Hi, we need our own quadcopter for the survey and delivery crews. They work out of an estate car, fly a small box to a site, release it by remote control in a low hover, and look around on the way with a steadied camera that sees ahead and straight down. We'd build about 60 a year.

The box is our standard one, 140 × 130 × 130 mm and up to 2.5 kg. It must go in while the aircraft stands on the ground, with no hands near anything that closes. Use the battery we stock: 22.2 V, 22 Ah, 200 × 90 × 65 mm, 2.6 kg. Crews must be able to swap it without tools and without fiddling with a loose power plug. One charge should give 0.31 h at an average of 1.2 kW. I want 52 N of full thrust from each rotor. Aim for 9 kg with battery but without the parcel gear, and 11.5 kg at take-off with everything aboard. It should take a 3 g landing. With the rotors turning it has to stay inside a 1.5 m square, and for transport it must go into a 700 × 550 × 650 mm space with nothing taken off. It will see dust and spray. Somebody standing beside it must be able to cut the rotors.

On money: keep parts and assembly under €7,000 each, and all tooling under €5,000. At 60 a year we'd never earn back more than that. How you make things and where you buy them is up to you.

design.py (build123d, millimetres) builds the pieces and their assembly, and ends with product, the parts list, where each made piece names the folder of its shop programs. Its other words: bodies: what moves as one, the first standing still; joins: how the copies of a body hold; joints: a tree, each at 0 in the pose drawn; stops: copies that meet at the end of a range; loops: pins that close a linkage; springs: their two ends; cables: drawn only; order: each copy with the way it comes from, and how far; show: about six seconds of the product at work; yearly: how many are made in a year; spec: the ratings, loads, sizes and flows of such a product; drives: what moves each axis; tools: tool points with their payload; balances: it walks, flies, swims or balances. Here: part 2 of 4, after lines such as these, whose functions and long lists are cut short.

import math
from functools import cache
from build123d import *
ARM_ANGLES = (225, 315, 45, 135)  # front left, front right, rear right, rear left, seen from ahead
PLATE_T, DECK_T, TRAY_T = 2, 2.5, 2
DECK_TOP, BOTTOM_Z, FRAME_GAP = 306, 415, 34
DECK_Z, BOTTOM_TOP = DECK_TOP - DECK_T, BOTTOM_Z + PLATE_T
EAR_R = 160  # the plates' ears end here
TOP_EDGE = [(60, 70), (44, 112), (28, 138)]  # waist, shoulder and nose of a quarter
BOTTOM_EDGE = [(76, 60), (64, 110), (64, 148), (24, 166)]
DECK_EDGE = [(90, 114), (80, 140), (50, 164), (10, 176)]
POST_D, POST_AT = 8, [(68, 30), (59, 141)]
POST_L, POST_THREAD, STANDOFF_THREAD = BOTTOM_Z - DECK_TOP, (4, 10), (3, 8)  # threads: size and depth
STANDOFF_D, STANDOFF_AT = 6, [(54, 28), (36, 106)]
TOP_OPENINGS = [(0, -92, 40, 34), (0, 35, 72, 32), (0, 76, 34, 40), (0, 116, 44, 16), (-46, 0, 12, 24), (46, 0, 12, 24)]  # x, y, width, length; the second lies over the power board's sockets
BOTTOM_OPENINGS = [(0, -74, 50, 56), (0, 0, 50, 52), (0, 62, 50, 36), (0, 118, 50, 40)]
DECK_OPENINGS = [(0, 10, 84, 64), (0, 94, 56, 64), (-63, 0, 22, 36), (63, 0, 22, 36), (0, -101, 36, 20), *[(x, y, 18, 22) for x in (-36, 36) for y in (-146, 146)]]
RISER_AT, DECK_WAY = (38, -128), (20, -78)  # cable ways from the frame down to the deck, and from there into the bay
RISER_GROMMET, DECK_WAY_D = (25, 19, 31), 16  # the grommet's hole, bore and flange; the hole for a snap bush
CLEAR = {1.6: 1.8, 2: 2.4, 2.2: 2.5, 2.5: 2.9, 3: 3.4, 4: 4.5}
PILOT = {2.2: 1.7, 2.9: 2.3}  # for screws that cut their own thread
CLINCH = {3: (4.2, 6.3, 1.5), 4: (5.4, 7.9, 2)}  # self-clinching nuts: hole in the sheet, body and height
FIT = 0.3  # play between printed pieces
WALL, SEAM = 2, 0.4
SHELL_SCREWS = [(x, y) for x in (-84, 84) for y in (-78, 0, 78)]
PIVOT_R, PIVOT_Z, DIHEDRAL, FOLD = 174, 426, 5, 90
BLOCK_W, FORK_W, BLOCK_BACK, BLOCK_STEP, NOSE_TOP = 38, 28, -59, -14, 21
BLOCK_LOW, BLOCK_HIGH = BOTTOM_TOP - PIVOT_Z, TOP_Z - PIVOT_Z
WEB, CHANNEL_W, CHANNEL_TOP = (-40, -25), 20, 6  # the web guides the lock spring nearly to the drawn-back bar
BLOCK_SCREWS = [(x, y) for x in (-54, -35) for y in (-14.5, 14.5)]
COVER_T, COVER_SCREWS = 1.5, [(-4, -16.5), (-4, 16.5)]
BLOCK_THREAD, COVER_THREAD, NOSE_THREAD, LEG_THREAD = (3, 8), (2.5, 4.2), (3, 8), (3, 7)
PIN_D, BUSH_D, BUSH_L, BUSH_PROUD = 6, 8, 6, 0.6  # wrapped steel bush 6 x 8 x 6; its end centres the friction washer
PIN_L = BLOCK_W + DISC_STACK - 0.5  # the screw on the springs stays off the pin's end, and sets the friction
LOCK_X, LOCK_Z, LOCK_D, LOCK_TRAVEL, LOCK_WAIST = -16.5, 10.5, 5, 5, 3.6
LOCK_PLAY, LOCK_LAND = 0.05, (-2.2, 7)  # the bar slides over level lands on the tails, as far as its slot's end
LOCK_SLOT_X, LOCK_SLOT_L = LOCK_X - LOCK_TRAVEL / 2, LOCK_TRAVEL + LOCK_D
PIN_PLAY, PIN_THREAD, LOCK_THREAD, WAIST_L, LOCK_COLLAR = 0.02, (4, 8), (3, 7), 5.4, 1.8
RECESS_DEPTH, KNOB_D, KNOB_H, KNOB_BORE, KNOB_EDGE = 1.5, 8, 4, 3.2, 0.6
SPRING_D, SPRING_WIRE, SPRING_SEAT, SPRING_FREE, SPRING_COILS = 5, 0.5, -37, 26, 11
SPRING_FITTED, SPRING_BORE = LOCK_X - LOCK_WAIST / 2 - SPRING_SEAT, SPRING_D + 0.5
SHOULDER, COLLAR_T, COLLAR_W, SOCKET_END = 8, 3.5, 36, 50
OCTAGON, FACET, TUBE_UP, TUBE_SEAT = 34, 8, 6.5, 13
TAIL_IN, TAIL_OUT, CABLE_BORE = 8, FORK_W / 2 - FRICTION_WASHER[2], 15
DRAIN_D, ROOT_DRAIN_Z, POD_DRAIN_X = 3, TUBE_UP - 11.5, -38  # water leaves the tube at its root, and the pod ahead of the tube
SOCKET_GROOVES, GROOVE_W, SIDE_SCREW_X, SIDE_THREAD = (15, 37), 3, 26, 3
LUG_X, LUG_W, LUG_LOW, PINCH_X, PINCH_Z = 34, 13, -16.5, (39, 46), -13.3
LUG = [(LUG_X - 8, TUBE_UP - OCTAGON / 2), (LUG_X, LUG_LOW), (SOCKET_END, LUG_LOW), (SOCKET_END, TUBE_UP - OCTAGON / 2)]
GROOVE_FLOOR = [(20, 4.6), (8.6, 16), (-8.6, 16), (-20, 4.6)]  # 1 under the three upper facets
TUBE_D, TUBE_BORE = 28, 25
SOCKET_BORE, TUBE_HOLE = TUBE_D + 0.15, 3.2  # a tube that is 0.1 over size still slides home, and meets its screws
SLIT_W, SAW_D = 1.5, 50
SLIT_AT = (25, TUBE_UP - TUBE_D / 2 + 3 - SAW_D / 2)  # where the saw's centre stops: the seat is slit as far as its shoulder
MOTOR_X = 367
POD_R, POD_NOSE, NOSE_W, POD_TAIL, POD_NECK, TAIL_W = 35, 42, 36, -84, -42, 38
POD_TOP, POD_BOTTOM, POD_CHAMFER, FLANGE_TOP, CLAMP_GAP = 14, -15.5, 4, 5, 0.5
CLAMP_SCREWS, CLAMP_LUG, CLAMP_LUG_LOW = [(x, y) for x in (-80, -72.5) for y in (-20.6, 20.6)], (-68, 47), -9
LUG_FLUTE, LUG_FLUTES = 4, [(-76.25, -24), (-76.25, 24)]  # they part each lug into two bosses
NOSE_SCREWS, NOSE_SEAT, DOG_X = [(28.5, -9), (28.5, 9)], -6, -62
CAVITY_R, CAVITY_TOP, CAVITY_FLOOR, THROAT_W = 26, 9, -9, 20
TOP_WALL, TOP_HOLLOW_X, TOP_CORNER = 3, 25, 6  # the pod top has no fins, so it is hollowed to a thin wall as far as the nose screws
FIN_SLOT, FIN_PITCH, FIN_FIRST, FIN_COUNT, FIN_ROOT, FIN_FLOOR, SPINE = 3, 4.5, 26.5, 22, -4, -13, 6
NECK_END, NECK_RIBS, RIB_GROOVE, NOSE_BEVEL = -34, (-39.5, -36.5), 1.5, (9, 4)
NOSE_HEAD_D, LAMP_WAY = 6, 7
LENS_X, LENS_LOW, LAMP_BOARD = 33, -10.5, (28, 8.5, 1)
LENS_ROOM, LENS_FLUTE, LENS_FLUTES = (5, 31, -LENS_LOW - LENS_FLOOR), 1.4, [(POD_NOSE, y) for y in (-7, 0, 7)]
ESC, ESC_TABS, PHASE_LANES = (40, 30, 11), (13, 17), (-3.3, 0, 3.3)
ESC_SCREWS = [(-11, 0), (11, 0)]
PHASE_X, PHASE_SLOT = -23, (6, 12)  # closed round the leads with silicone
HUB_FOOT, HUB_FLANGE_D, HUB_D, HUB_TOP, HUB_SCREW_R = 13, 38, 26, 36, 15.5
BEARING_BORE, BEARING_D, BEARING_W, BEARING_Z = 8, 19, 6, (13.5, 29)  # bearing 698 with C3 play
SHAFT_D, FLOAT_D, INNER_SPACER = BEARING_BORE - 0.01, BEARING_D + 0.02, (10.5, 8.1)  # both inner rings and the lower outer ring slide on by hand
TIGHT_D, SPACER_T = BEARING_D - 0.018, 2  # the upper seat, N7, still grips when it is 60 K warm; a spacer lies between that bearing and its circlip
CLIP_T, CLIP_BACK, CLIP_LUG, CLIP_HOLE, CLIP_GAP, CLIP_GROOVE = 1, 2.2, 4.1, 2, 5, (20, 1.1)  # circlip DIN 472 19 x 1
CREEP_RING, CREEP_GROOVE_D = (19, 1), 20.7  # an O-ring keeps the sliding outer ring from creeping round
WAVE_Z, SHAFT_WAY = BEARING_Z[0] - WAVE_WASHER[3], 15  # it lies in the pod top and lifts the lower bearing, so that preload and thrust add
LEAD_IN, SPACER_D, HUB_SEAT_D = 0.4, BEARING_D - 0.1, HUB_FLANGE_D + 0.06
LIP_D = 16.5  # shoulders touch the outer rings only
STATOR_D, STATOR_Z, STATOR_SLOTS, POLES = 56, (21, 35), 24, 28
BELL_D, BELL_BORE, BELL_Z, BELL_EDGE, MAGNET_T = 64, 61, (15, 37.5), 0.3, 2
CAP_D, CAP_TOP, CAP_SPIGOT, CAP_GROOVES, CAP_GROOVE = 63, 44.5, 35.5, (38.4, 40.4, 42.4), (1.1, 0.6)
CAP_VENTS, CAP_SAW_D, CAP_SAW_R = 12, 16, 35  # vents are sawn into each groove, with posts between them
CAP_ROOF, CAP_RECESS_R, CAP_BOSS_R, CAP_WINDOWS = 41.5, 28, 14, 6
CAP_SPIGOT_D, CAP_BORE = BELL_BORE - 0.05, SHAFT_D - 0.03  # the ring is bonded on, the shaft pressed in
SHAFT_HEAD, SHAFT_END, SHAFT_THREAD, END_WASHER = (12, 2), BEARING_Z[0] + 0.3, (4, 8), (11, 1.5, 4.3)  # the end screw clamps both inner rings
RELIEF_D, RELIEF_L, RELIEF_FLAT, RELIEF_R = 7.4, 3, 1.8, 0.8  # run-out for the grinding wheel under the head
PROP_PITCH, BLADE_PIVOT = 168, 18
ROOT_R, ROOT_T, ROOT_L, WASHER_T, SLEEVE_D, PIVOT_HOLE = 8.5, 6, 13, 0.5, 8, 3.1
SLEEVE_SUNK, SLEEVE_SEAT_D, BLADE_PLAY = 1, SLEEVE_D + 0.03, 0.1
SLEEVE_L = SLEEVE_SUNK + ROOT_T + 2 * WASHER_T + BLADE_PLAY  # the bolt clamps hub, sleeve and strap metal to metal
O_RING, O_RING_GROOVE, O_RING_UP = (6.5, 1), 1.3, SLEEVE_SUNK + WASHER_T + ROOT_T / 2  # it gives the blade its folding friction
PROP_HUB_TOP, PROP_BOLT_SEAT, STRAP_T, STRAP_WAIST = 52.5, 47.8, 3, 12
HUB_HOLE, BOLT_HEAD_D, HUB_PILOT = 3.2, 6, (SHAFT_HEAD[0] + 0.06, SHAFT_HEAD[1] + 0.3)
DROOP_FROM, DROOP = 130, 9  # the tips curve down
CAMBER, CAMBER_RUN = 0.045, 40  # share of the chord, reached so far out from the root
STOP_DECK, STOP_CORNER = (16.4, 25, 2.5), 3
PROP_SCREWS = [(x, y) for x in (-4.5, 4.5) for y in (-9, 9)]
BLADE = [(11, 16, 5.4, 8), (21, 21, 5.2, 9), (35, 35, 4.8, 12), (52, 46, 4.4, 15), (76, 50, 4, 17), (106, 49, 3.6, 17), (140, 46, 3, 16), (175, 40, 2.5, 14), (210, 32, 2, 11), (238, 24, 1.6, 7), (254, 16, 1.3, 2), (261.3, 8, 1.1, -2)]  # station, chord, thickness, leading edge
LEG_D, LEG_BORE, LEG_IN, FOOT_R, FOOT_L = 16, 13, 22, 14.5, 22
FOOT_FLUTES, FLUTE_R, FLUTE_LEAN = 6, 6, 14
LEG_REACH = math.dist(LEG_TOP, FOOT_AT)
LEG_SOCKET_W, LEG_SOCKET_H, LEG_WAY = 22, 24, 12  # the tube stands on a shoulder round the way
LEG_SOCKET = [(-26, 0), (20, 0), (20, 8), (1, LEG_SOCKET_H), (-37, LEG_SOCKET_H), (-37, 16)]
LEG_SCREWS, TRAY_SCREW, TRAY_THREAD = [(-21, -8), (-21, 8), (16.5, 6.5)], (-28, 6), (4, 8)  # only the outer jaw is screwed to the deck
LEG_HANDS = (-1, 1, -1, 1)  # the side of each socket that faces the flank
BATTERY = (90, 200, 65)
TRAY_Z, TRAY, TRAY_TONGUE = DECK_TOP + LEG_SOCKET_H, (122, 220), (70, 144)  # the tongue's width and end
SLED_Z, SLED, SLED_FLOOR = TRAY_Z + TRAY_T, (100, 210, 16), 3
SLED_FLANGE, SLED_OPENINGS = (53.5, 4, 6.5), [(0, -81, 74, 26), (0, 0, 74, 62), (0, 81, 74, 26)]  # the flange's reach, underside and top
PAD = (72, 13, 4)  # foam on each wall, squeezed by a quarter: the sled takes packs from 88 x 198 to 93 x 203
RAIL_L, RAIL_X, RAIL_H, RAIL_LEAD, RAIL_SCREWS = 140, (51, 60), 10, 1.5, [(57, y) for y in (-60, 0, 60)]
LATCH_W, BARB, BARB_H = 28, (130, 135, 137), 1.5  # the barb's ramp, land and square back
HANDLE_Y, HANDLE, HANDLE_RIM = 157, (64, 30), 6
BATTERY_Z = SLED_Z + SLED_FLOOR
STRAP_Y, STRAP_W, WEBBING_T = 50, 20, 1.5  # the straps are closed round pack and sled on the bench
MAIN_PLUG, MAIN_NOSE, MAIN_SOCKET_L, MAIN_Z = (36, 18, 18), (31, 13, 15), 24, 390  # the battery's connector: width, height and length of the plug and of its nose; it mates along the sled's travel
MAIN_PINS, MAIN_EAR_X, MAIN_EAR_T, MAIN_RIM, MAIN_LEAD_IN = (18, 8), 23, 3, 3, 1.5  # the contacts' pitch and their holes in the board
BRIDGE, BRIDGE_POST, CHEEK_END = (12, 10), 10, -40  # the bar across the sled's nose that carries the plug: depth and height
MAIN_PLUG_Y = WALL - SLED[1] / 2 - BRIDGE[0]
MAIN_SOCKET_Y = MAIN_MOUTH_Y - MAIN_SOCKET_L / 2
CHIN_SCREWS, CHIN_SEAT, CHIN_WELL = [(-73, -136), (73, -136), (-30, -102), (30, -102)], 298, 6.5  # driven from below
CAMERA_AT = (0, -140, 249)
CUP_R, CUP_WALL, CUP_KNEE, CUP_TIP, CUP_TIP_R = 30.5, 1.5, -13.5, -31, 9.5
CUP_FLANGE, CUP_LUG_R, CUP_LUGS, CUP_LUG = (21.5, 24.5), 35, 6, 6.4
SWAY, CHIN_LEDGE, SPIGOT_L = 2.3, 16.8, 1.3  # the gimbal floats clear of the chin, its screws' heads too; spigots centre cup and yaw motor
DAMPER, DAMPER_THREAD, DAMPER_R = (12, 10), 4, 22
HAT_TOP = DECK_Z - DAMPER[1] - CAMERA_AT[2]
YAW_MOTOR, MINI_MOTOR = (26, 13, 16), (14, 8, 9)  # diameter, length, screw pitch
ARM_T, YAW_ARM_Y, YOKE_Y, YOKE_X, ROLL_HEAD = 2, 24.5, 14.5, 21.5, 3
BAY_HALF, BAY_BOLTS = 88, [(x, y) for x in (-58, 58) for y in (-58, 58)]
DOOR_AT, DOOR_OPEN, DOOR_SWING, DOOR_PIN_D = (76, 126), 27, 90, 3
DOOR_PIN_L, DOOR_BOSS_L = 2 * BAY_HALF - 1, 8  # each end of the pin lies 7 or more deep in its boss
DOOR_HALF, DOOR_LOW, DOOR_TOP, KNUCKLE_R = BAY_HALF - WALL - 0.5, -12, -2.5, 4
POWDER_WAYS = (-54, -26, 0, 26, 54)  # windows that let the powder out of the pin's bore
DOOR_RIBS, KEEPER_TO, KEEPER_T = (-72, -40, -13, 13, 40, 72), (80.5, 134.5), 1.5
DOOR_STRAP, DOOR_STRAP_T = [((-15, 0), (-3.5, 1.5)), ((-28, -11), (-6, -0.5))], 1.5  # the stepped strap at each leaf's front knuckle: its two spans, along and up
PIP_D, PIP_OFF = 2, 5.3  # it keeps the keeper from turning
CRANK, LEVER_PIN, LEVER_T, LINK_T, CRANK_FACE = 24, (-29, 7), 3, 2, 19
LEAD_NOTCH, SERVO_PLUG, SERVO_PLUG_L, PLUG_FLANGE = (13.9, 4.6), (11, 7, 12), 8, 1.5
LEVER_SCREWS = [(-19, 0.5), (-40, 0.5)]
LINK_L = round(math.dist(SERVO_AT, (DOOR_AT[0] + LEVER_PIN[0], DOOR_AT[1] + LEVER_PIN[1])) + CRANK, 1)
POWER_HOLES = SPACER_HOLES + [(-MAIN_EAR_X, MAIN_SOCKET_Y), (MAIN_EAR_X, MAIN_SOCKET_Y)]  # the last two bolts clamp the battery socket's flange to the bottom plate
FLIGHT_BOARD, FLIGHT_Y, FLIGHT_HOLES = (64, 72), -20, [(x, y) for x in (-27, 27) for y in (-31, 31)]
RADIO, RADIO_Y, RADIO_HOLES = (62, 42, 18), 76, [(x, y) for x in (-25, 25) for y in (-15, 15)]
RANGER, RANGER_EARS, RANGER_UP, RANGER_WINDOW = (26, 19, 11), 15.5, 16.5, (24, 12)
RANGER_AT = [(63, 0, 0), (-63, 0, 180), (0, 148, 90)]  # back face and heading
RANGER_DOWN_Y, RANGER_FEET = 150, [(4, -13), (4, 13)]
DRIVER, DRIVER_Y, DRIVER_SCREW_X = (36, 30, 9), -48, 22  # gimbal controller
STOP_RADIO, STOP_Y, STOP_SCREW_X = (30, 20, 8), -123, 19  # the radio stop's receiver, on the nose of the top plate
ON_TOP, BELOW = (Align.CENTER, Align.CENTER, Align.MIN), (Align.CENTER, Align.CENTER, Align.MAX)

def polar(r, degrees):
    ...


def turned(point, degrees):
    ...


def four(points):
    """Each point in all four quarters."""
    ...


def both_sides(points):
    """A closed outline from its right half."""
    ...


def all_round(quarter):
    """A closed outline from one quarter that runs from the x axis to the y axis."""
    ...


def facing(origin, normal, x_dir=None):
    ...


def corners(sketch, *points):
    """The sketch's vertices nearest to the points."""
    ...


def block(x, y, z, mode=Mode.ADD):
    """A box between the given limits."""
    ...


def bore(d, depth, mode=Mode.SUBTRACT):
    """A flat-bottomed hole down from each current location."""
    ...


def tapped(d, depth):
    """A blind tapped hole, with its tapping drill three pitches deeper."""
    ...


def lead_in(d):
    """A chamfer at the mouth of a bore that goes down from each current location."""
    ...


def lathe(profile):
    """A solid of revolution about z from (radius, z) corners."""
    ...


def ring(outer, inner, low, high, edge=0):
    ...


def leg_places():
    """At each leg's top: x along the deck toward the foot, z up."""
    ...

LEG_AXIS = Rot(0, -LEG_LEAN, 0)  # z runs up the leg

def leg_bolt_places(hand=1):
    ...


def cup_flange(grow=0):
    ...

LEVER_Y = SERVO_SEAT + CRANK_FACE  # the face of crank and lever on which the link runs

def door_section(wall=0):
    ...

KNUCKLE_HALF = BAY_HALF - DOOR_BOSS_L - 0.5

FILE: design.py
DOOR_STRAP_Y = DOOR_STRAP_T - KNUCKLE_HALF  # the face on which the strap is bonded


def door_strap_outline():
    with BuildSketch() as outline:
        Circle(KNUCKLE_R)
        for along, up in DOOR_STRAP:
            with Locations((along[0], up[0])):
                Rectangle(along[1] - along[0], up[1] - up[0], align=Align.MIN)
    return outline.sketch


def make_door_strap():
    """It takes the link's pull from the leaf to the pin."""
    with BuildPart() as strap:
        with BuildSketch():
            add(door_strap_outline())
            holes(DOOR_PIN_D + FIT, [(0, 0)])
        extrude(amount=DOOR_STRAP_T)
    return strap.part


@cache
def make_door():
    """The right leaf, shut, about its hinge."""
    reach, face, (along, up) = DOOR_AT[0] - 0.5, LEVER_Y - LEVER_T, DOOR_STRAP[-1]
    with BuildPart() as room:
        extrude(door_section(WALL), amount=DOOR_HALF - WALL, both=True)
        for y in DOOR_RIBS:
            block((-reach, 5), (y - 1, y + 1), (DOOR_LOW, 5), Mode.SUBTRACT)
        block((-52, -50), (-DOOR_HALF, DOOR_HALF), (DOOR_LOW, 5), Mode.SUBTRACT)
        with Locations((-reach / 2, -reach / 2), (-reach / 2, reach / 2)):  # braces against twist, as the lever holds one end only
            for angle in (-45, 45):
                Box(1.5 * reach, WALL, 30, rotation=(0, 0, angle), mode=Mode.SUBTRACT)
    with BuildPart() as door:
        extrude(door_section(), amount=DOOR_HALF, both=True)
        add(room.part, mode=Mode.SUBTRACT)
        Cylinder(KNUCKLE_R, 2 * KNUCKLE_HALF, rotation=(90, 0, 0))
        for span in ((-DOOR_HALF, DOOR_STRAP_Y), (KNUCKLE_HALF, DOOR_HALF)):  # room for the bay's bosses
            block((-KNUCKLE_R - 1, KNUCKLE_R), span, (DOOR_LOW, KNUCKLE_R), Mode.SUBTRACT)
        block((along[0] - FIT, 0), (-KNUCKLE_HALF - FIT, DOOR_STRAP_Y), (up[0], KNUCKLE_R), Mode.SUBTRACT)  # the strap's seat, and the rib behind it
        block(along, (DOOR_STRAP_Y, DOOR_STRAP_Y + WALL), (DOOR_LOW + 1.5, up[1]))
        extrude(Plane.XZ.offset(-DOOR_STRAP_Y) * door_strap_outline(), amount=WALL, dir=(0, 1, 0))
        block((-46, -15), (face - 7, face), (DOOR_LOW + 1.5, 3.2))  # the lever's seat lies behind the guard fins, out of the parcel's way
        with Locations(*[facing((x, face, z), (0, 1, 0)) for x, z in LEVER_SCREWS]):
            bore(PILOT[2.2], 7)
        Cylinder(DOOR_PIN_D / 2 + 0.15, 2 * DOOR_HALF, rotation=(90, 0, 0), mode=Mode.SUBTRACT)
        with Locations(*[(0, y, 0) for y in POWDER_WAYS]):
            Box(DOOR_PIN_D - 0.4, 8, KNUCKLE_R + 1, align=ON_TOP, mode=Mode.SUBTRACT)
    return door.part


def make_left_door():
    return mirror(make_door(), Plane.XZ)


def lever_outline():
    with BuildSketch() as outline:
        Polygon(*LEVER_SCREWS[::-1], LEVER_PIN, align=None)
        offset(amount=4.3)
    return outline.sketch


def make_door_lever():
    with BuildPart() as lever:
        extrude(lever_outline(), amount=LEVER_T, dir=(0, 0, 1))
        with Locations((0, 0, LEVER_T)):
            with Locations(*LEVER_SCREWS):
                bore(CLEAR[2.2], LEVER_T)
            with Locations(LEVER_PIN):
                bore(3, LEVER_T)
    return lever.part


def make_door_link():
    with BuildPart() as link:
        with BuildSketch():
            with Locations((LINK_L / 2, 0)):
                SlotCenterToCenter(LINK_L, 8)
            with Locations((0, 0), (LINK_L, 0)):
                Circle(2.1, mode=Mode.SUBTRACT)
        extrude(amount=LINK_T)
    return link.part


KEEPER_L = math.dist(DOOR_AT, KEEPER_TO)


def make_pin_keeper():
    with BuildPart() as keeper:
        with BuildSketch():
            with Locations((KEEPER_L / 2, 0)):
                RectangleRounded(KEEPER_L + 6.5, 6.5, 1.5)
            Circle(CLEAR[2.2] / 2, mode=Mode.SUBTRACT)
            holes(PIP_D + FIT, [(PIP_OFF, 0)])
        extrude(amount=KEEPER_T)
    return keeper.part


def make_door_pin():
    with BuildPart() as pin:
        Cylinder(DOOR_PIN_D / 2, DOOR_PIN_L)
    return pin.part


# ---------------------------------------------------------------- plates and posts

def block_screw_points():
    return [turned((PIVOT_R + x, y), angle) for angle in ARM_ANGLES for x, y in BLOCK_SCREWS]


def on_floor(places, points):
    return [tuple((place * Pos(*p)).position)[:2] for place in places for p in points]


def on_sockets(points):
    """Points of the leg sockets, each pair in its own hand."""
    return [p for place, hand in zip(leg_places(), LEG_HANDS) for p in on_floor([place], [(x, hand * y) for x, y in points])]


def ranger_places():
    """At the foot of each rangefinder's back face: x looks out."""
    return [Pos(x, y, BOTTOM_TOP) * Rot(0, 0, heading) for x, y, heading in RANGER_AT]


def frame_outline(edge):
    with BuildSketch() as outline:
        Polygon(*all_round(edge), align=None)
        for angle in ARM_ANGLES[:2]:
            Rectangle(2 * EAR_R, BLOCK_W, rotation=angle)
        fillet(outline.vertices(), 4)
    return outline.sketch


def holes(d, points):
    with Locations(*points):
        Circle(d / 2, mode=Mode.SUBTRACT)


def opening(x, y, width, length, radius=5):
    with Locations((x, y)):
        RectangleRounded(width, length, radius, mode=Mode.SUBTRACT)


def shifted(points, y):
    return [(px, py + y) for px, py in points]


RANGER_BOLTS, DRIVER_BOLTS = [(side * RANGER_EARS, RANGER_DOWN_Y) for side in (-1, 1)], [(side * DRIVER_SCREW_X, DRIVER_Y) for side in (-1, 1)]
STOP_BOLTS = [(side * STOP_SCREW_X, STOP_Y) for side in (-1, 1)]
DECK_WAYS, TRAY_RAIL_SCREWS = [(-DECK_WAY[0], DECK_WAY[1]), DECK_WAY], [(side * x, side * y) for side in (-1, 1) for x, y in RAIL_SCREWS]


def plate_holes(name):
    """Each plate's holes, by diameter."""
    frame = block_screw_points() + four(STANDOFF_AT)
    gimbal = [(x, y + CAMERA_AT[1]) for x, y in four([polar(DAMPER_R, 45)])]
    return {
        "top": {CLEAR[3]: frame + shifted(FLIGHT_HOLES, FLIGHT_Y) + shifted(RADIO_HOLES, RADIO_Y), CLEAR[2]: STOP_BOLTS},
        "bottom": {CLEAR[3]: frame + POWER_HOLES, CLEAR[4]: four(POST_AT), CLEAR[2.2]: on_floor(ranger_places(), RANGER_FEET)},
        "deck": {CLEAR[3]: on_sockets(LEG_SCREWS) + SHELL_SCREWS + gimbal, CLEAR[4]: four(POST_AT), CLINCH[3][0]: CHIN_SCREWS, CLINCH[4][0]: BAY_BOLTS, CLEAR[2]: RANGER_BOLTS + DRIVER_BOLTS},
        "tray": {CLEAR[4]: on_sockets([TRAY_SCREW]), CLEAR[3]: TRAY_RAIL_SCREWS},
    }[name]


def make_top_plate():
    with BuildPart() as plate:
        with BuildSketch():
            add(frame_outline(TOP_EDGE))
            for d, points in plate_holes("top").items():
                holes(d, points)
            for window in TOP_OPENINGS:
                opening(*window)
        extrude(amount=PLATE_T)
    return plate.part


def make_bottom_plate():
    with BuildPart() as plate:
        with BuildSketch():
            add(frame_outline(BOTTOM_EDGE))
            for d, points in plate_holes("bottom").items():
                holes(d, points)
            holes(RISER_GROMMET[0], [RISER_AT])
            opening(0, MAIN_SOCKET_Y, MAIN_PLUG[0] + 1, MAIN_SOCKET_L + 1, 1)
            for window in BOTTOM_OPENINGS:
                opening(*window)
        extrude(amount=PLATE_T)
    return plate.part


def make_deck():
    with BuildPart() as deck:
        with BuildSketch() as outline:
            Polygon(*all_round(DECK_EDGE), align=None)
            fillet(outline.vertices(), 20)
            for d, points in plate_holes("deck").items():
                holes(d, points)
            for place in leg_places():
                with Locations(Pos(0, 0, -DECK_TOP) * place * Pos(1, 0)):
                    SlotOverall(23, LEG_D + 1, mode=Mode.SUBTRACT)
            holes(DECK_WAY_D, [CAMERA_AT[:2]])
            for x, y in DECK_WAYS:
                opening(x, y, SERVO_PLUG[0] + FIT, SERVO_PLUG[1] + FIT, 0.4)
            opening(0, RANGER_DOWN_Y, 12, 10, 3)
            for window in DECK_OPENINGS:
                opening(*window, 8)
        extrude(amount=DECK_T)
    return deck.part


def make_tray():
    width, end = TRAY_TONGUE
    with BuildPart() as tray:
        with BuildSketch() as outline:
            Rectangle(*TRAY)
            Rectangle(width, end, align=(Align.CENTER, Align.MIN))
            fillet(outline.vertices(), 8)
            for d, points in plate_holes("tray").items():
                holes(d, points)
            opening(0, BARB[2] + FIT - 5, LATCH_W + 5, 10, 2)  # the sled's barb drops in here
            with GridLocations(17, 66, 5, 3):
                SlotOverall(54, 12, rotation=90, mode=Mode.SUBTRACT)
        extrude(amount=TRAY_T)
    return tray.part


def plug_screw_places(out=0):
    return [facing((side * MAIN_EAR_X, MAIN_PLUG_Y - out, MAIN_Z), (0, -1, 0)) for side in (-1, 1)]


def pad_places():
    """On the inside of the sled's four walls: z points at the pack."""
    return [facing((-x * (SLED[0] / 2 - WALL), -y * (SLED[1] / 2 - WALL), BATTERY_Z + PAD[1] / 2), (x, y, 0), (-y, x, 0)) for x, y in ((1, 0), (-1, 0), (0, 1), (0, -1))]


def make_pad():
    with BuildPart() as pad:
        with BuildSketch():
            RectangleRounded(*PAD[:2], 2)
        extrude(amount=PAD[2])
    return pad.part


def make_sled():
    """It carries the pack in along the rails, as far as its two lugs, and so plugs it in. Lifting the handle frees the barb, and drawing the sled cuts all power."""
    (width, length, height), (reach, low, high) = SLED, SLED_FLANGE
    nose, bridge = WALL - length / 2, [MAIN_Z - SLED_Z + side * BRIDGE[1] / 2 for side in (-1, 1)]
    with BuildPart() as sled:
        with BuildSketch() as floor:
            Rectangle(width, length)
            Rectangle(LATCH_W, HANDLE_Y, align=(Align.CENTER, Align.MIN))
            fillet(corners(floor, (-LATCH_W / 2, length / 2), (LATCH_W / 2, length / 2)), 4)
            with Locations((0, HANDLE_Y)):
                RectangleRounded(*HANDLE, 12)
            opening(0, HANDLE_Y, *[size - 2 * HANDLE_RIM for size in HANDLE], 12 - HANDLE_RIM)
            for window in SLED_OPENINGS:
                opening(*window)
        extrude(amount=SLED_FLOOR)
        with BuildSketch():
            Rectangle(width, length)
            Rectangle(width - 2 * WALL, length - 2 * WALL, mode=Mode.SUBTRACT)
        extrude(amount=height)
        with BuildSketch(Plane.YZ):
            Polygon((BARB[0], 0), (BARB[1], -BARB_H), (BARB[2], -BARB_H), (BARB[2], 0), align=None)
        extrude(amount=LATCH_W / 2, both=True)
        for side in (-1, 1):
            with BuildSketch(Plane.XY.offset(low)):
                Polygon(*[(side * x, y) for x, y in ((width / 2, -length / 2), (reach, 10 - length / 2), (reach, RAIL_L / 2), (width / 2, RAIL_L / 2))[::side]], align=None)
            extrude(amount=high - low)
            block((side * width / 2, side * reach), (RAIL_L / 2, RAIL_L / 2 + 8), (low, RAIL_H + 2))
            with BuildSketch(Plane.YZ.offset(side * width / 2)):  # cheeks lead the plug's force down to the rails
                Polygon((-length / 2, height), (CHEEK_END, height), (nose, bridge[1]), (MAIN_PLUG_Y, bridge[1]), (MAIN_PLUG_Y, bridge[0]), align=None)
            extrude(amount=WALL, dir=(-side, 0, 0))
            block((side * (width / 2 - BRIDGE_POST), side * width / 2), (-length / 2, nose), (height, bridge[0]))
        block((-width / 2, width / 2), (MAIN_PLUG_Y, nose), bridge)
        with Locations(*[Pos(0, 0, -SLED_Z) * place for place in plug_screw_places()]):
            bore(PILOT[2.9], BRIDGE[0] - 3)
        for y in (-STRAP_Y, STRAP_Y):  # each strap runs in a channel under the floor, and comes up beside the pack
            span = (y - STRAP_W / 2 - 1, y + STRAP_W / 2 + 1)
            block((WALL - width / 2, width / 2 - WALL), span, (0, WEBBING_T + FIT), Mode.SUBTRACT)
            for side in (-1, 1):
                block((side * BATTERY[0] / 2, side * (width / 2 - WALL)), span, (0, SLED_FLOOR), Mode.SUBTRACT)
    return sled.part


def make_rail():
    """The right rail; the left one is the same piece turned round."""
    reach, _, high = SLED_FLANGE

    def way_at(y, flare):
        with BuildSketch(Plane.XZ.offset(-y)) as section:
            with Locations((reach + FIT + flare, high + FIT + flare)):
                Rectangle(RAIL_H + flare, RAIL_H + flare, align=Align.MAX)
        return section.sketch
    with BuildPart() as rail:
        block(RAIL_X, (-RAIL_L / 2, RAIL_L / 2), (0, RAIL_H))
        loft([way_at(side * y, flare) for side in (-1, 1) for y, flare in ((RAIL_L / 2 - 3 * RAIL_LEAD, 0), (RAIL_L / 2, RAIL_LEAD))[::side]], ruled=True, mode=Mode.SUBTRACT)
        with Locations(*[Pos(x, y) * Rot(180, 0, 0) for x, y in RAIL_SCREWS]):
            bore(PILOT[2.9], RAIL_H - 1.5)
    return rail.part


def pillar(d, length, thread, depth):
    """A round bar, tapped at both ends."""
    with BuildPart() as bar:
        Cylinder(d / 2, length, align=ON_TOP)
        chamfer(bar.edges().filter_by(GeomType.CIRCLE), 0.3)
        with Locations(Pos(0, 0, length), Rot(180, 0, 0)):
            tapped(thread, depth)
    return bar.part


def make_standoff():
    return pillar(STANDOFF_D, FRAME_GAP, *STANDOFF_THREAD)


def make_post():
    return pillar(POST_D, POST_L, *POST_THREAD)


# ---------------------------------------------------------------- arm hinge

def make_hinge_block():
    """The nose's two faces are the arm's stops, open and folded."""
    tilt, half = math.tan(math.radians(DIHEDRAL)), BLOCK_W / 2
    reach = SHOULDER / math.cos(math.radians(DIHEDRAL))
    corner = turned((SHOULDER, -SHOULDER), DIHEDRAL)
    with BuildPart() as part:
        with BuildSketch(Plane.XZ) as side:
            Polygon((BLOCK_BACK, BLOCK_LOW), ((BLOCK_LOW + reach) / tilt, BLOCK_LOW), corner, (reach - NOSE_TOP * tilt, NOSE_TOP), (BLOCK_STEP, NOSE_TOP), (BLOCK_STEP, BLOCK_HIGH), (BLOCK_BACK, BLOCK_HIGH), align=None)
            fillet(corners(side, corner), SHOULDER + 1)
            opening(-44.5, 8, 9, 26, 3.5)
            holes(PIN_D, [(0, 0)])
            with Locations((LOCK_SLOT_X, LOCK_Z)):
                SlotOverall(LOCK_SLOT_L, LOCK_D + 0.1, mode=Mode.SUBTRACT)
        extrude(amount=half, both=True)
        with BuildSketch(Plane.XY.offset(BLOCK_LOW)):
            with Locations((WEB[1] + 30, 0)):
                RectangleRounded(60, FORK_W, 5.5)
            with Locations((WEB[0] - 20, 0)):
                RectangleRounded(40, CHANNEL_W, 5.5)
        extrude(amount=FRAME_GAP, mode=Mode.SUBTRACT)
        block((BLOCK_BACK, 0), (-CHANNEL_W / 2, CHANNEL_W / 2), (BLOCK_LOW, CHANNEL_TOP), Mode.SUBTRACT)
        for y in (-half, half):
            with BuildSketch(Plane.XZ.offset(y)):
                with Locations((LOCK_X + 3.5, LOCK_Z)):
                    SlotOverall(27, KNOB_D + 1)
                with Locations((-18, -1.5)):
                    RectangleRounded(18, 9, 2.5)
                with Locations((-23, 20)):
                    SlotOverall(12, 5)
            extrude(amount=RECESS_DEPTH, both=True, mode=Mode.SUBTRACT)
        with Locations(*[Pos(x, y, BLOCK_HIGH) for x, y in BLOCK_SCREWS], *[Pos(x, y, BLOCK_LOW) * Rot(180, 0, 0) for x, y in BLOCK_SCREWS]):
            tapped(*BLOCK_THREAD)
        with Locations(*[(x, y, NOSE_TOP) for x, y in COVER_SCREWS]):
            tapped(*COVER_THREAD)
        with Locations(facing((WEB[1], 0, LOCK_Z), (1, 0, 0))):
            bore(SPRING_BORE, WEB[1] - SPRING_SEAT)
        with Locations(*[facing((0, side * half, 0), (0, side, 0)) for side in (-1, 1)]):
            lead_in(PIN_D)
    return part.part


def make_hinge_cover():
    with BuildPart() as cover:
        with BuildSketch():
            with Locations((COVER_SCREWS[0][0], 0)):
                RectangleRounded(19, BLOCK_W + 1, 1.5)
            holes(CLEAR[2.5] - 0.2, COVER_SCREWS)
        extrude(amount=COVER_T)
    return cover.part


def make_hinge_pin():
    return pillar(PIN_D - PIN_PLAY, PIN_L, *PIN_THREAD)

LOCK_L = BLOCK_W - 2 * RECESS_DEPTH + 0.4
LOCK_GROOVES = [((LOCK_L - WAIST_L) / 2, (LOCK_L - LOCK_COLLAR) / 2), ((LOCK_L + LOCK_COLLAR) / 2, (LOCK_L + WAIST_L) / 2)]


def make_lock_bar():
    """The spring's end coil lies in the two grooves, and the collar between them stands in its bore."""
    with BuildPart() as bar:
        add(pillar(LOCK_D, LOCK_L, *LOCK_THREAD))
        for groove in LOCK_GROOVES:
            add(ring(LOCK_D + 1, LOCK_WAIST, *groove), mode=Mode.SUBTRACT)
    return bar.part


def make_lock_knob():
    return ring(KNOB_D, KNOB_BORE, 0, KNOB_H, KNOB_EDGE)


def make_lock_spring():
    return ring(SPRING_D, SPRING_D - 2 * SPRING_WIRE, 0, SPRING_FITTED)


def octagon(inset=0):
    with BuildSketch() as face:
        Rectangle(OCTAGON, OCTAGON)
        chamfer(face.vertices(), FACET)
        if inset:
            offset(amount=-inset)
    return face.sketch


def across_arm(x, z=TUBE_UP):
    return Plane((x, 0, z), x_dir=(0, 1, 0), z_dir=(1, 0, 0))


def make_arm_socket():
    """About the pivot, x along the arm. The two ears end in tails, whose lands lie under the lock bar."""
    half = OCTAGON / 2
    land = [(LOCK_X + along, LOCK_Z - LOCK_D / 2 - LOCK_PLAY) for along in LOCK_LAND]
    tip, knee, heel = (turned(p, -DIHEDRAL) for p in (*land, (LOCK_X - 3, 2)))
    with BuildPart() as socket:
        with BuildSketch(Plane.XZ.offset(-TAIL_OUT)) as ear:
            Polygon((SHOULDER + 1, -7), (-4, -7), heel, tip, knee, (SHOULDER + 1, 12), align=None)
            fillet(corners(ear, (-4, -7)), 7)
            fillet(corners(ear, heel), 3)
            with Locations((SHOULDER + 2, TUBE_UP)):
                Rectangle(4, OCTAGON + 2)
            fillet(corners(ear, (SHOULDER, -7), (SHOULDER, 11.9)), 3.2)
            with Locations((0, TUBE_UP)):
                Rectangle(60, OCTAGON, mode=Mode.INTERSECT)
            with Locations((SHOULDER + 11, 0)):
                Rectangle(20, 60, mode=Mode.SUBTRACT)
            holes(BUSH_D, [(0, 0)])
        extrude(amount=2 * TAIL_OUT)
        block((-30, SHOULDER), (-TAIL_IN, TAIL_IN), (-20, 30), Mode.SUBTRACT)
        block((SHOULDER, SHOULDER + COLLAR_T), (-COLLAR_W / 2, COLLAR_W / 2), (TUBE_UP - half, TUBE_UP + half))
        extrude(across_arm(SHOULDER + COLLAR_T) * octagon(), amount=SOCKET_END - SHOULDER - COLLAR_T)
        with BuildSketch(Plane.XZ):
            Polygon(*LUG, align=None)
        extrude(amount=LUG_W / 2, both=True)
        for x in SOCKET_GROOVES:  # round the three upper facets
            with BuildSketch(across_arm(x)):
                with Locations((0, half)):
                    Rectangle(2 * OCTAGON, 2 * FACET + 3)
                Polygon(*GROOVE_FLOOR, align=None, mode=Mode.SUBTRACT)
            extrude(amount=GROOVE_W, mode=Mode.SUBTRACT)
        with Locations(across_arm(SOCKET_END).location):
            bore(SOCKET_BORE, SOCKET_END - TUBE_SEAT)
            bore(CABLE_BORE, SOCKET_END - SHOULDER)
            lead_in(SOCKET_BORE)
        with Locations(across_arm(TUBE_SEAT, ROOT_DRAIN_Z).location):
            bore(DRAIN_D, TUBE_SEAT - SHOULDER)
        with Locations(*[facing((0, side * TAIL_OUT, 0), (0, side, 0)) for side in (-1, 1)]):
            lead_in(BUSH_D)
        with BuildSketch(Plane.XZ):  # the slit, with the saw's run-out
            with Locations((SLIT_AT[0] + 20, SLIT_AT[1])):
                SlotCenterToCenter(40, SAW_D)
        extrude(amount=SLIT_W / 2, both=True, mode=Mode.SUBTRACT)
        with Locations(*[facing((SIDE_SCREW_X, side * half, TUBE_UP), (0, side, 0)) for side in (-1, 1)]):
            bore(SIDE_THREAD, 5)
        with Locations(*[facing((x, LUG_W / 2, PINCH_Z), (0, 1, 0)) for x in PINCH_X]):
            bore(CLEAR[2.5], LUG_W / 2)
            bore(2.5, LUG_W)
    return socket.part


TUBE_L = MOTOR_X + POD_NECK - TUBE_SEAT


def make_arm_tube():
    """Roll-wrapped carbon tube, bought cut and drilled."""
    with BuildPart() as tube:
        add(ring(TUBE_D, TUBE_BORE, 0, TUBE_L))
        with Locations((0, 0, SIDE_SCREW_X - TUBE_SEAT)):
            Cylinder(TUBE_HOLE / 2, TUBE_D + 2, rotation=(0, 90, 0), mode=Mode.SUBTRACT)
        with Locations(facing((0, TUBE_D / 2, MOTOR_X + DOG_X - TUBE_SEAT), (0, 1, 0))):
            bore(TUBE_HOLE, 4)
    return tube.part


# ---------------------------------------------------------------- motor pod

def pod_outline(tail=POD_TAIL):
    flank = polar(POD_R, 58)
    with BuildSketch() as outline:
        Circle(POD_R)
        Polygon((tail, -TAIL_W / 2), (0, -TAIL_W / 2), (flank[0], -flank[1]), (POD_NOSE, -NOSE_W / 2), (POD_NOSE, NOSE_W / 2), flank, (0, TAIL_W / 2), (tail, TAIL_W / 2), align=None)
        fillet(corners(outline, (POD_NOSE, -NOSE_W / 2), (POD_NOSE, NOSE_W / 2)), 5)
        fillet(corners(outline, (-29, -TAIL_W / 2), (-29, TAIL_W / 2)), 8)
    return outline.sketch


def clamp_lugs():
    end, width = CLAMP_LUG
    with BuildSketch() as lugs:
        side = [(POD_TAIL, width / 2), (end, width / 2), (end + 4.5, TAIL_W / 2), (end + 8, TAIL_W / 2)]
        Polygon(*[(x, -y) for x, y in side], *reversed(side), align=None)
        fillet(corners(lugs, (end + 4.5, -TAIL_W / 2), (end + 4.5, TAIL_W / 2)), 5.5)
        fillet(corners(lugs, (POD_TAIL, -width / 2), (POD_TAIL, width / 2)), 2)
    return lugs.sketch


def pod_cavity(radius=CAVITY_R):
    with BuildSketch() as cavity:
        Circle(radius)
        with Locations((POD_NECK / 2 - 4, 0)):
            Rectangle(-POD_NECK + 8, THROAT_W)
    return cavity.sketch


def top_cavity():
    with BuildSketch() as cavity:
        add(pod_cavity(POD_R - TOP_WALL))
        split(bisect_by=Plane.YZ.offset(TOP_HOLLOW_X), keep=Keep.BOTTOM)
        fillet(cavity.vertices().group_by(Axis.X)[-1], TOP_CORNER)
    return cavity.sketch


def hub_screw_points():
    return four([polar(HUB_SCREW_R, 45)])


NOSE_SLOPE = [(POD_NOSE - NOSE_BEVEL[0], POD_TOP), (POD_NOSE, POD_TOP - NOSE_BEVEL[1])]


def make_pod_top():
    half = OCTAGON / 2
    with BuildPart() as top:
        extrude(pod_outline(), amount=POD_TOP)
        block((POD_NECK, NECK_END), (-TAIL_W / 2, TAIL_W / 2), (0, half))
        block((POD_TAIL, POD_NECK), (-30, 30), (FLANGE_TOP, 30), Mode.SUBTRACT)
        extrude(clamp_lugs(), amount=FLANGE_TOP)
        with BuildSketch(across_arm(POD_TAIL, 0)):
            Polygon(*both_sides([(half, 1), (half, half - FACET), (half - FACET, half)]), align=None)
        extrude(amount=POD_NECK - POD_TAIL)
        for x in NECK_RIBS:
            block((x - RIB_GROOVE / 2, x + RIB_GROOVE / 2), (-30, 30), (half - RIB_GROOVE, 30), Mode.SUBTRACT)
        with BuildSketch(Plane.XZ):
            Polygon(*NOSE_SLOPE, (POD_NOSE, POD_TOP), align=None)
        extrude(amount=30, both=True, mode=Mode.SUBTRACT)
        block((POD_TAIL, POD_NECK), (-30, 30), (0, CLAMP_GAP), Mode.SUBTRACT)
        with Locations(facing((POD_TAIL, 0, 0), (-1, 0, 0))):
            bore(TUBE_D, POD_NECK - POD_TAIL)
        extrude(top_cavity(), amount=CAVITY_TOP, mode=Mode.SUBTRACT)
        with Locations((0, 0, POD_TOP)):
            bore(HUB_SEAT_D, POD_TOP - HUB_FOOT)
            lead_in(HUB_SEAT_D)
            bore(BEARING_D, POD_TOP - WAVE_Z)
            bore(SHAFT_WAY, POD_TOP)
            with Locations(*hub_screw_points()):
                bore(CLEAR[3], POD_TOP)
        with BuildSketch():
            with Locations((PHASE_X, 0)):
                SlotOverall(PHASE_SLOT[1], PHASE_SLOT[0], rotation=90)
        extrude(amount=POD_TOP, mode=Mode.SUBTRACT)
        with Locations(*[Pos(x, y) * Rot(180, 0, 0) for x, y in NOSE_SCREWS]):
            tapped(*NOSE_THREAD)
        with Locations(*[(x, y, FLANGE_TOP) for x, y in CLAMP_SCREWS]):
            bore(CLEAR[3], FLANGE_TOP)
        with Locations(*[(x, y, FLANGE_TOP) for x, y in LUG_FLUTES]):
            bore(LUG_FLUTE, FLANGE_TOP)
        with Locations((DOG_X, 0, half)):
            bore(3, 5)
    return top.part


def fin_slots():
    """Each slot between two fins: its x, and how far from the middle its deep part begins."""
    xs = [round(FIN_FIRST - k * FIN_PITCH, 1) for k in range(FIN_COUNT)]
    return [(x, round(max(TUBE_D / 2 + 1.5, math.sqrt(max((CAVITY_R + 2) ** 2 - x * x, 0))), 1)) for x in xs]


def make_pod_sink():
    with BuildPart() as sink:
        extrude(pod_outline(POD_TAIL - 10), amount=POD_BOTTOM)
        chamfer(sink.edges().group_by(Axis.Z)[0], POD_CHAMFER)
        split(bisect_by=Plane.YZ.offset(POD_TAIL))
        extrude(clamp_lugs(), amount=CLAMP_LUG_LOW)
        for x, root in fin_slots():
            with BuildSketch(Plane.XY.offset(FIN_ROOT)):
                with Locations((x, root + 15), (x, -root - 15)):
                    SlotOverall(30, FIN_SLOT, rotation=90)
            if abs(x + 4) < CAVITY_R:
                with BuildSketch(Plane.XY.offset(FIN_FLOOR)):
                    with Locations((x, SPINE + 20), (x, -SPINE - 20)):
                        SlotOverall(40, FIN_SLOT, rotation=90)
        extrude(amount=POD_BOTTOM, mode=Mode.SUBTRACT)
        block((LENS_X, POD_NOSE), (-30, 30), (LENS_LOW, 0), Mode.SUBTRACT)
        block((0, LENS_X), (-LAMP_WAY / 2, LAMP_WAY / 2), (CAVITY_FLOOR, 0), Mode.SUBTRACT)  # way for the lamp's lead
        extrude(pod_cavity(), amount=CAVITY_FLOOR, mode=Mode.SUBTRACT)
        with Locations(facing((POD_TAIL, 0, 0), (-1, 0, 0))):
            bore(TUBE_D, POD_NECK - POD_TAIL)
        with Locations(*CLAMP_SCREWS):
            bore(3, -CLAMP_LUG_LOW)
        with Locations(*LUG_FLUTES):
            bore(LUG_FLUTE, -CLAMP_LUG_LOW)
        with Locations(*ESC_SCREWS, *NOSE_SCREWS):
            bore(CLEAR[3], -POD_BOTTOM)
        with Locations((POD_DRAIN_X, 0)):
            bore(DRAIN_D, -POD_BOTTOM)
        with Locations(*[(x, y, NOSE_SEAT) for x, y in NOSE_SCREWS]):
            bore(NOSE_HEAD_D, -POD_BOTTOM)
    return sink.part


LAMP_Z = -LENS_ROOM[2] / 2


def make_lamp_lens():
    depth, width, height = LENS_ROOM
    with BuildPart() as lens:
        extrude(pod_outline(), amount=LENS_LOW)
        split(bisect_by=Plane.YZ.offset(LENS_X))
        with BuildSketch():
            with Locations((LENS_X, 0)):
                RectangleRounded(2 * depth, width, 2.2)
        extrude(amount=-height, mode=Mode.SUBTRACT)
        with Locations(*LENS_FLUTES):
            bore(LENS_FLUTE, -LENS_LOW)
    return lens.part


def make_lamp_board():
    with BuildPart() as board:
        Box(*LAMP_BOARD, align=ON_TOP)
    return board.part


HUB_SEAT = [(FLOAT_D / 2 + LEAD_IN, HUB_FOOT), (FLOAT_D / 2, HUB_FOOT + LEAD_IN), (FLOAT_D / 2, BEARING_Z[1] - 0.5), (TIGHT_D / 2, BEARING_Z[1]), (TIGHT_D / 2, BEARING_Z[1] + BEARING_W), (LIP_D / 2, BEARING_Z[1] + BEARING_W)]
CLIP_TOP, CREEP_Z = BEARING_Z[1] - SPACER_T, BEARING_Z[0] + BEARING_W / 2
HUB_GROOVES = [(CREEP_GROOVE_D, (CREEP_Z - O_RING_GROOVE / 2, CREEP_Z + O_RING_GROOVE / 2)), (CLIP_GROOVE[0], (CLIP_TOP - CLIP_GROOVE[1], CLIP_TOP))]


def make_stator_hub():
    """The upper bearing locates the rotor both ways, between the lip and a circlip; the lower one slides."""
    flange, column = HUB_FLANGE_D / 2, HUB_D / 2
    with BuildPart() as hub:
        add(lathe([(flange - LEAD_IN, HUB_FOOT), (flange, HUB_FOOT + LEAD_IN), (flange, STATOR_Z[0]), (column, STATOR_Z[0]), (column, HUB_TOP - LEAD_IN), (column - LEAD_IN, HUB_TOP), (LIP_D / 2, HUB_TOP), *HUB_SEAT[::-1]]))
        for d, span in HUB_GROOVES:
            add(ring(d, LIP_D, *span), mode=Mode.SUBTRACT)
        with Locations(*[(x, y, STATOR_Z[0]) for x, y in hub_screw_points()]):
            bore(3, STATOR_Z[0] - HUB_FOOT)
    return hub.part


SPACER_Z = BEARING_Z[0] + BEARING_W


def make_bearing_spacer():
    return ring(SPACER_D, LIP_D, CLIP_TOP, BEARING_Z[1])


def make_inner_spacer():
    return ring(*INNER_SPACER, SPACER_Z, BEARING_Z[1])


def make_stator():
    """Wound stator, 24 slots."""
    height, middle = STATOR_Z[1] - STATOR_Z[0], sum(STATOR_Z) / 2
    with BuildPart() as stator:
        add(ring(40, HUB_D + 0.06, *STATOR_Z))
        with BuildSketch(Plane.XY.offset(STATOR_Z[0])):
            Circle(STATOR_D / 2)
            Circle(STATOR_D / 2 - 1.5, mode=Mode.SUBTRACT)
            with PolarLocations(STATOR_D / 2, STATOR_SLOTS, 180 / STATOR_SLOTS):
                Rectangle(5, 1.6, mode=Mode.SUBTRACT)
        extrude(amount=height)
        with Locations((0, 0, middle)):
            with PolarLocations(23.2, STATOR_SLOTS):
                Box(7, 4.6, height + 4)
    return stator.part


def make_magnet_ring():
    """28 magnets in their cage."""
    low = CAP_SPIGOT - (STATOR_Z[1] - STATOR_Z[0]) - 1
    with BuildPart() as magnets:
        add(ring(BELL_BORE - 0.06, BELL_BORE - 2 * MAGNET_T, low, CAP_SPIGOT))
        with Locations((0, 0, CAP_SPIGOT)):
            with PolarLocations(BELL_BORE / 2 - MAGNET_T, POLES):
                Box(2.4, 1.2, CAP_SPIGOT - low, align=BELOW, mode=Mode.SUBTRACT)
    return magnets.part


def make_bell_ring():
    return ring(BELL_D, BELL_BORE, *BELL_Z, BELL_EDGE)


def cap_windows():
    with BuildSketch() as windows:
        for k in range(CAP_WINDOWS):
            SlotArc(Edge.make_circle(21, start_angle=k * 360 / CAP_WINDOWS - 11, end_angle=k * 360 / CAP_WINDOWS + 11), 9)
    return windows.sketch


CAP_NOSE = (5.5, BEARING_Z[1] + BEARING_W)  # bears on the upper inner ring


def make_bell_cap():
    width, depth = CAP_GROOVE
    with BuildPart() as cap:
        add(lathe([(0, CAP_NOSE[1]), CAP_NOSE, (CAP_NOSE[0], BELL_Z[1]), (CAP_BOSS_R, BELL_Z[1]), (CAP_BOSS_R, CAP_ROOF), (CAP_RECESS_R, CAP_ROOF), (CAP_RECESS_R, CAP_SPIGOT),
                   (CAP_SPIGOT_D / 2 - LEAD_IN, CAP_SPIGOT), (CAP_SPIGOT_D / 2, CAP_SPIGOT + LEAD_IN), (CAP_SPIGOT_D / 2, BELL_Z[1]), (CAP_D / 2, BELL_Z[1]), (CAP_D / 2, CAP_TOP), (0, CAP_TOP)]))
        for z in CAP_GROOVES:
            add(ring(CAP_D + 2, CAP_D - 2 * depth, z, z + width), mode=Mode.SUBTRACT)
        with Locations(*[(0, 0, z + width) for z in CAP_GROOVES]):
            with PolarLocations(CAP_SAW_R, CAP_VENTS):
                bore(CAP_SAW_D, width)
        extrude(Plane.XY.offset(CAP_ROOF) * cap_windows(), amount=CAP_TOP - CAP_ROOF, dir=(0, 0, 1), mode=Mode.SUBTRACT)
        with Locations((0, 0, CAP_TOP)):
            bore(CAP_BORE, 10)
            lead_in(CAP_BORE)
            with Locations(*PROP_SCREWS):
                bore(3, CAP_TOP - BELL_Z[1])
    return cap.part


def make_rotor_shaft():
    r, neck, head, top = SHAFT_D / 2, RELIEF_D / 2, SHAFT_HEAD[0] / 2, CAP_TOP + SHAFT_HEAD[1]
    with BuildPart() as shaft:
        with BuildSketch(Plane.XZ) as section:
            Polygon((0, SHAFT_END), (r - LEAD_IN, SHAFT_END), (r, SHAFT_END + LEAD_IN), (r, CAP_TOP - RELIEF_L), (neck, CAP_TOP - RELIEF_FLAT), (neck, CAP_TOP), (head, CAP_TOP),
                    (head, top - LEAD_IN), (head - LEAD_IN, top), (0, top), align=None)
            fillet(corners(section, (neck, CAP_TOP)), RELIEF_R)
        revolve(axis=Axis.Z)
        with Locations(Pos(0, 0, SHAFT_END) * Rot(180, 0, 0)):
            tapped(*SHAFT_THREAD)
    return shaft.part


def make_end_washer():
    return ring(END_WASHER[0], END_WASHER[2], 0, END_WASHER[1])


def make_esc():
    with BuildPart() as esc:
        with BuildSketch(Plane.XY.offset(CAVITY_FLOOR)):
            RectangleRounded(*ESC[:2], 3)
        extrude(amount=ESC[2])
        for y in PHASE_LANES:  # solder tabs for the motor's leads
            block(ESC_TABS, (y - 1.2, y + 1.2), (CAVITY_FLOOR + ESC[2], CAVITY_FLOOR + ESC[2] + 3))
        with Locations(*[Pos(x, y, CAVITY_FLOOR) * Rot(180, 0, 0) for x, y in ESC_SCREWS]):
            bore(3, 7)
    return esc.part


# ---------------------------------------------------------------- propeller

PIVOTS = [(BLADE_PIVOT, 0), (-BLADE_PIVOT, 0)]
BLADE_Z = PROP_HUB_TOP + WASHER_T
SLEEVE_Z = PROP_HUB_TOP - SLEEVE_SUNK
STRAP_Z = SLEEVE_Z + SLEEVE_L
STOP_AT = (BLADE_PIVOT - STOP_DECK[0] / 2 + STOP_CORNER, STOP_DECK[1] / 2 - STOP_CORNER)
BLADE_STOP = round(180 - math.degrees(math.asin((ROOT_R + STOP_CORNER) / math.hypot(*STOP_AT)) + math.atan2(STOP_AT[1], STOP_AT[0])), 1)  # the root meets the hub's raised deck


def make_prop_hub():
    with BuildPart() as hub:
        with BuildSketch(Plane.XY.offset(CAP_TOP)) as outline:
            with Locations(*PIVOTS):
                Circle(ROOT_R)
            Circle(CAP_BOSS_R + 0.5)
            fillet([v for v in outline.vertices() if abs(v.Y) > 1], 3.5)
        extrude(amount=PROP_HUB_TOP - CAP_TOP)
        with BuildSketch(Plane.XY.offset(PROP_HUB_TOP)):
            RectangleRounded(*STOP_DECK[:2], STOP_CORNER)
        extrude(amount=STOP_DECK[2])
        with Locations((0, 0, STRAP_Z)):
            with Locations(*PROP_SCREWS):
                bore(HUB_HOLE, 20)
            with Locations(*PIVOTS):
                bore(PIVOT_HOLE, 20)
        with Locations(*[(x, y, PROP_HUB_TOP) for x, y in PIVOTS]):
            bore(SLEEVE_SEAT_D, SLEEVE_SUNK)
        with Locations(*[(x, y, PROP_BOLT_SEAT) for x, y in PIVOTS]):
            bore(BOLT_HEAD_D, 10)
        with Locations((0, 0, CAP_TOP + HUB_PILOT[1])):
            bore(*HUB_PILOT)
        with Locations(facing((0, 0, CAP_TOP), (0, 0, -1))):
            lead_in(HUB_PILOT[0])
    return hub.part


def make_prop_strap():
    with BuildPart() as strap:
        with BuildSketch() as outline:
            with Locations(*PIVOTS):
                Circle(ROOT_R - 0.5)
            Rectangle(2 * BLADE_PIVOT, STRAP_WAIST)
            fillet([v for v in outline.vertices() if abs(v.Y) > 1], 8)
            holes(PIVOT_HOLE, PIVOTS)
        extrude(amount=STRAP_T)
    return strap.part


O_RING_SPAN = (O_RING_UP - O_RING_GROOVE / 2, O_RING_UP + O_RING_GROOVE / 2)


def make_blade_sleeve():
    with BuildPart() as sleeve:
        add(ring(SLEEVE_D, PIVOT_HOLE, 0, SLEEVE_L, 0.2))
        add(ring(SLEEVE_D + 1, O_RING[0], *O_RING_SPAN), mode=Mode.SUBTRACT)
    return sleeve.part


def make_blade_washer():
    return ring(2 * ROOT_R - 2, SLEEVE_D + 0.2, 0, WASHER_T)


def aerofoil(station, chord, thick, lead):
    """The blade lies along x and leads with +y; beyond the root its twist gives the same pitch all along."""
    twist = min(math.degrees(math.atan(PROP_PITCH / (2 * math.pi * (station + BLADE_PIVOT)))), (station - BLADE[0][0]) * 0.55, 15.5)
    rise = ROOT_T / 2 + min(station - BLADE[0][0], 30) * 0.06 - DROOP * (max(station - DROOP_FROM, 0) / (BLADE[-1][0] - DROOP_FROM)) ** 2
    arch = 4 * CAMBER * chord * min((station - BLADE[0][0]) / CAMBER_RUN, 1)

    def point(along, up):
        y, z = turned((-along * chord, up * thick + arch * along * (1 - along)), twist)
        return Vector(station, lead + y, rise + z)
    skin = [(1, 0.06), (0.7, 0.34), (0.35, 0.5), (0.1, 0.36), (0, 0), (0.1, -0.32), (0.35, -0.42), (0.7, -0.24), (1, -0.06)]
    return Wire([Edge.make_spline([point(*p) for p in skin], parameters=[0, 1.4, 2.9, 4.1, 4.9, 5.7, 6.9, 8.4, 9.8]), Edge.make_line(point(*skin[-1]), point(*skin[0]))])


@cache
def make_blade_ccw():
    with BuildPart() as blade:
        with BuildSketch():
            Circle(ROOT_R)
            Rectangle(ROOT_L, 2 * ROOT_R, align=(Align.MIN, Align.CENTER))
            holes(SLEEVE_D + 0.06, [(0, 0)])
        extrude(amount=ROOT_T)
        add(Solid.make_loft([aerofoil(*row) for row in BLADE]))
    return blade.part


def make_blade_cw():
    return mirror(make_blade_ccw(), Plane.XZ)


# ---------------------------------------------------------------- legs

def make_leg_socket():
    with BuildPart() as socket:
        with BuildSketch(Plane.XZ):
            Polygon(*LEG_SOCKET, align=None)
        extrude(amount=LEG_SOCKET_W / 2, both=True)
        with Locations(LEG_AXIS):
            Cylinder(LEG_WAY / 2, 100, mode=Mode.SUBTRACT)
            with Locations((0, 0, LEG_IN)):
                bore(LEG_D, 50)
            block((0, 30), (-SLIT_W / 2, SLIT_W / 2), (-50, 50), Mode.SUBTRACT)
        with Locations(*leg_bolt_places()):
            bore(CLEAR[3], LEG_SOCKET_W / 2)
            bore(3, LEG_SOCKET_W)
        with Locations(*[Pos(x, y) * Rot(180, 0, 0) for x, y in LEG_SCREWS]):
            tapped(*LEG_THREAD)
        with Locations((*TRAY_SCREW, LEG_SOCKET_H)):
            tapped(*TRAY_THREAD)
    return socket.part


def make_mirrored_socket():
    return mirror(make_leg_socket(), Plane.XZ)


LEG_L = round(LEG_REACH + LEG_IN)


def make_leg_tube():
    """Roll-wrapped carbon tube, bought cut and chamfered."""
    return ring(LEG_D, LEG_BORE, LEG_IN - LEG_L, LEG_IN, LEAD_IN)


def make_foot():
    """About the centre of its ball, z up the leg."""
    seat = LEG_REACH + LEG_IN - LEG_L
    with BuildPart() as foot:
        with BuildSketch(Plane.XZ):
            with BuildLine():
                RadiusArc((0, -FOOT_R), (FOOT_R, 0), -FOOT_R)
                TangentArc((FOOT_R, 0), (LEG_D / 2 + 2, FOOT_L), tangent=(0, 1))
                Polyline((LEG_D / 2 + 2, FOOT_L), (LEG_D / 2, FOOT_L), (LEG_D / 2, seat), (0, seat), (0, -FOOT_R))
            make_face()
        revolve(axis=Axis.Z)
        with PolarLocations(FOOT_R + 0.3, FOOT_FLUTES):
            with Locations(Rot(0, -FLUTE_LEAN, 0) * Pos(FLUTE_R, 0)):
                Cylinder(FLUTE_R, 3 * FOOT_L, mode=Mode.SUBTRACT)
    return foot.part


# ---------------------------------------------------------------- gimbal, about the camera's centre

HAT_ROOF = HAT_TOP - WALL
YAW_FACE, YAW_RIM = HAT_ROOF - YAW_MOTOR[1], YAW_MOTOR[0] + 3


def make_gimbal_hat():
    foot = CUP_FLANGE[1] - SPIGOT_L
    with BuildPart() as hat:
        extrude(Plane.XY.offset(CUP_FLANGE[1]) * cup_flange(), amount=WALL)
        with Locations((0, 0, foot)):
            Cylinder(CUP_R, HAT_TOP - foot, align=ON_TOP)
            Cylinder(CUP_R - CUP_WALL, HAT_ROOF - foot, align=ON_TOP, mode=Mode.SUBTRACT)
        with Locations((0, 0, CUP_FLANGE[1])):
            with PolarLocations(CUP_LUG_R, CUP_LUGS):
                Cylinder(CUP_LUG / 2, 7, align=ON_TOP)
                Cylinder(PILOT[2.2] / 2, 7, align=ON_TOP, mode=Mode.SUBTRACT)
        add(ring(YAW_RIM, YAW_MOTOR[0] + FIT, HAT_ROOF - SPIGOT_L, HAT_ROOF))
        with Locations((0, 0, HAT_TOP)):
            bore(6, WALL)
            with Locations(*four([polar(DAMPER_R, 45)])):
                bore(CLEAR[3], WALL)
            with PolarLocations(YAW_MOTOR[2] / 2, 2):
                bore(CLEAR[2], WALL)
    return hat.part


def roll_screw_places():
    return [facing((side * MINI_MOTOR[2] / 2, YAW_ARM_Y + ARM_T, 0), (0, 1, 0)) for side in (-1, 1)]


def make_yaw_arm():
    with BuildPart() as arm:
        with BuildSketch(Plane.XY.offset(YAW_FACE)):
            Circle(YAW_RIM / 2)
            Rectangle(14, YAW_ARM_Y + ARM_T, align=(Align.CENTER, Align.MIN))
            holes(5, [(0, 0)])
            holes(CLEAR[2], [(-YAW_MOTOR[2] / 2, 0), (YAW_MOTOR[2] / 2, 0)])
        extrude(amount=-3)
        add(ring(YAW_RIM, YAW_MOTOR[0] + FIT, YAW_FACE, YAW_FACE + SPIGOT_L))
        with BuildSketch(Plane.XZ.offset(-YAW_ARM_Y)):
            Circle(7)
            Rectangle(14, YAW_FACE - 1, align=(Align.CENTER, Align.MIN))
            holes(3.5, [(0, 0), (0, 12)])
        extrude(amount=-ARM_T)
        with Locations(*roll_screw_places()):  # the heads lie flush, clear of the cup
            CounterSinkHole(CLEAR[1.6] / 2, ROLL_HEAD / 2, ARM_T, 90)
    return arm.part
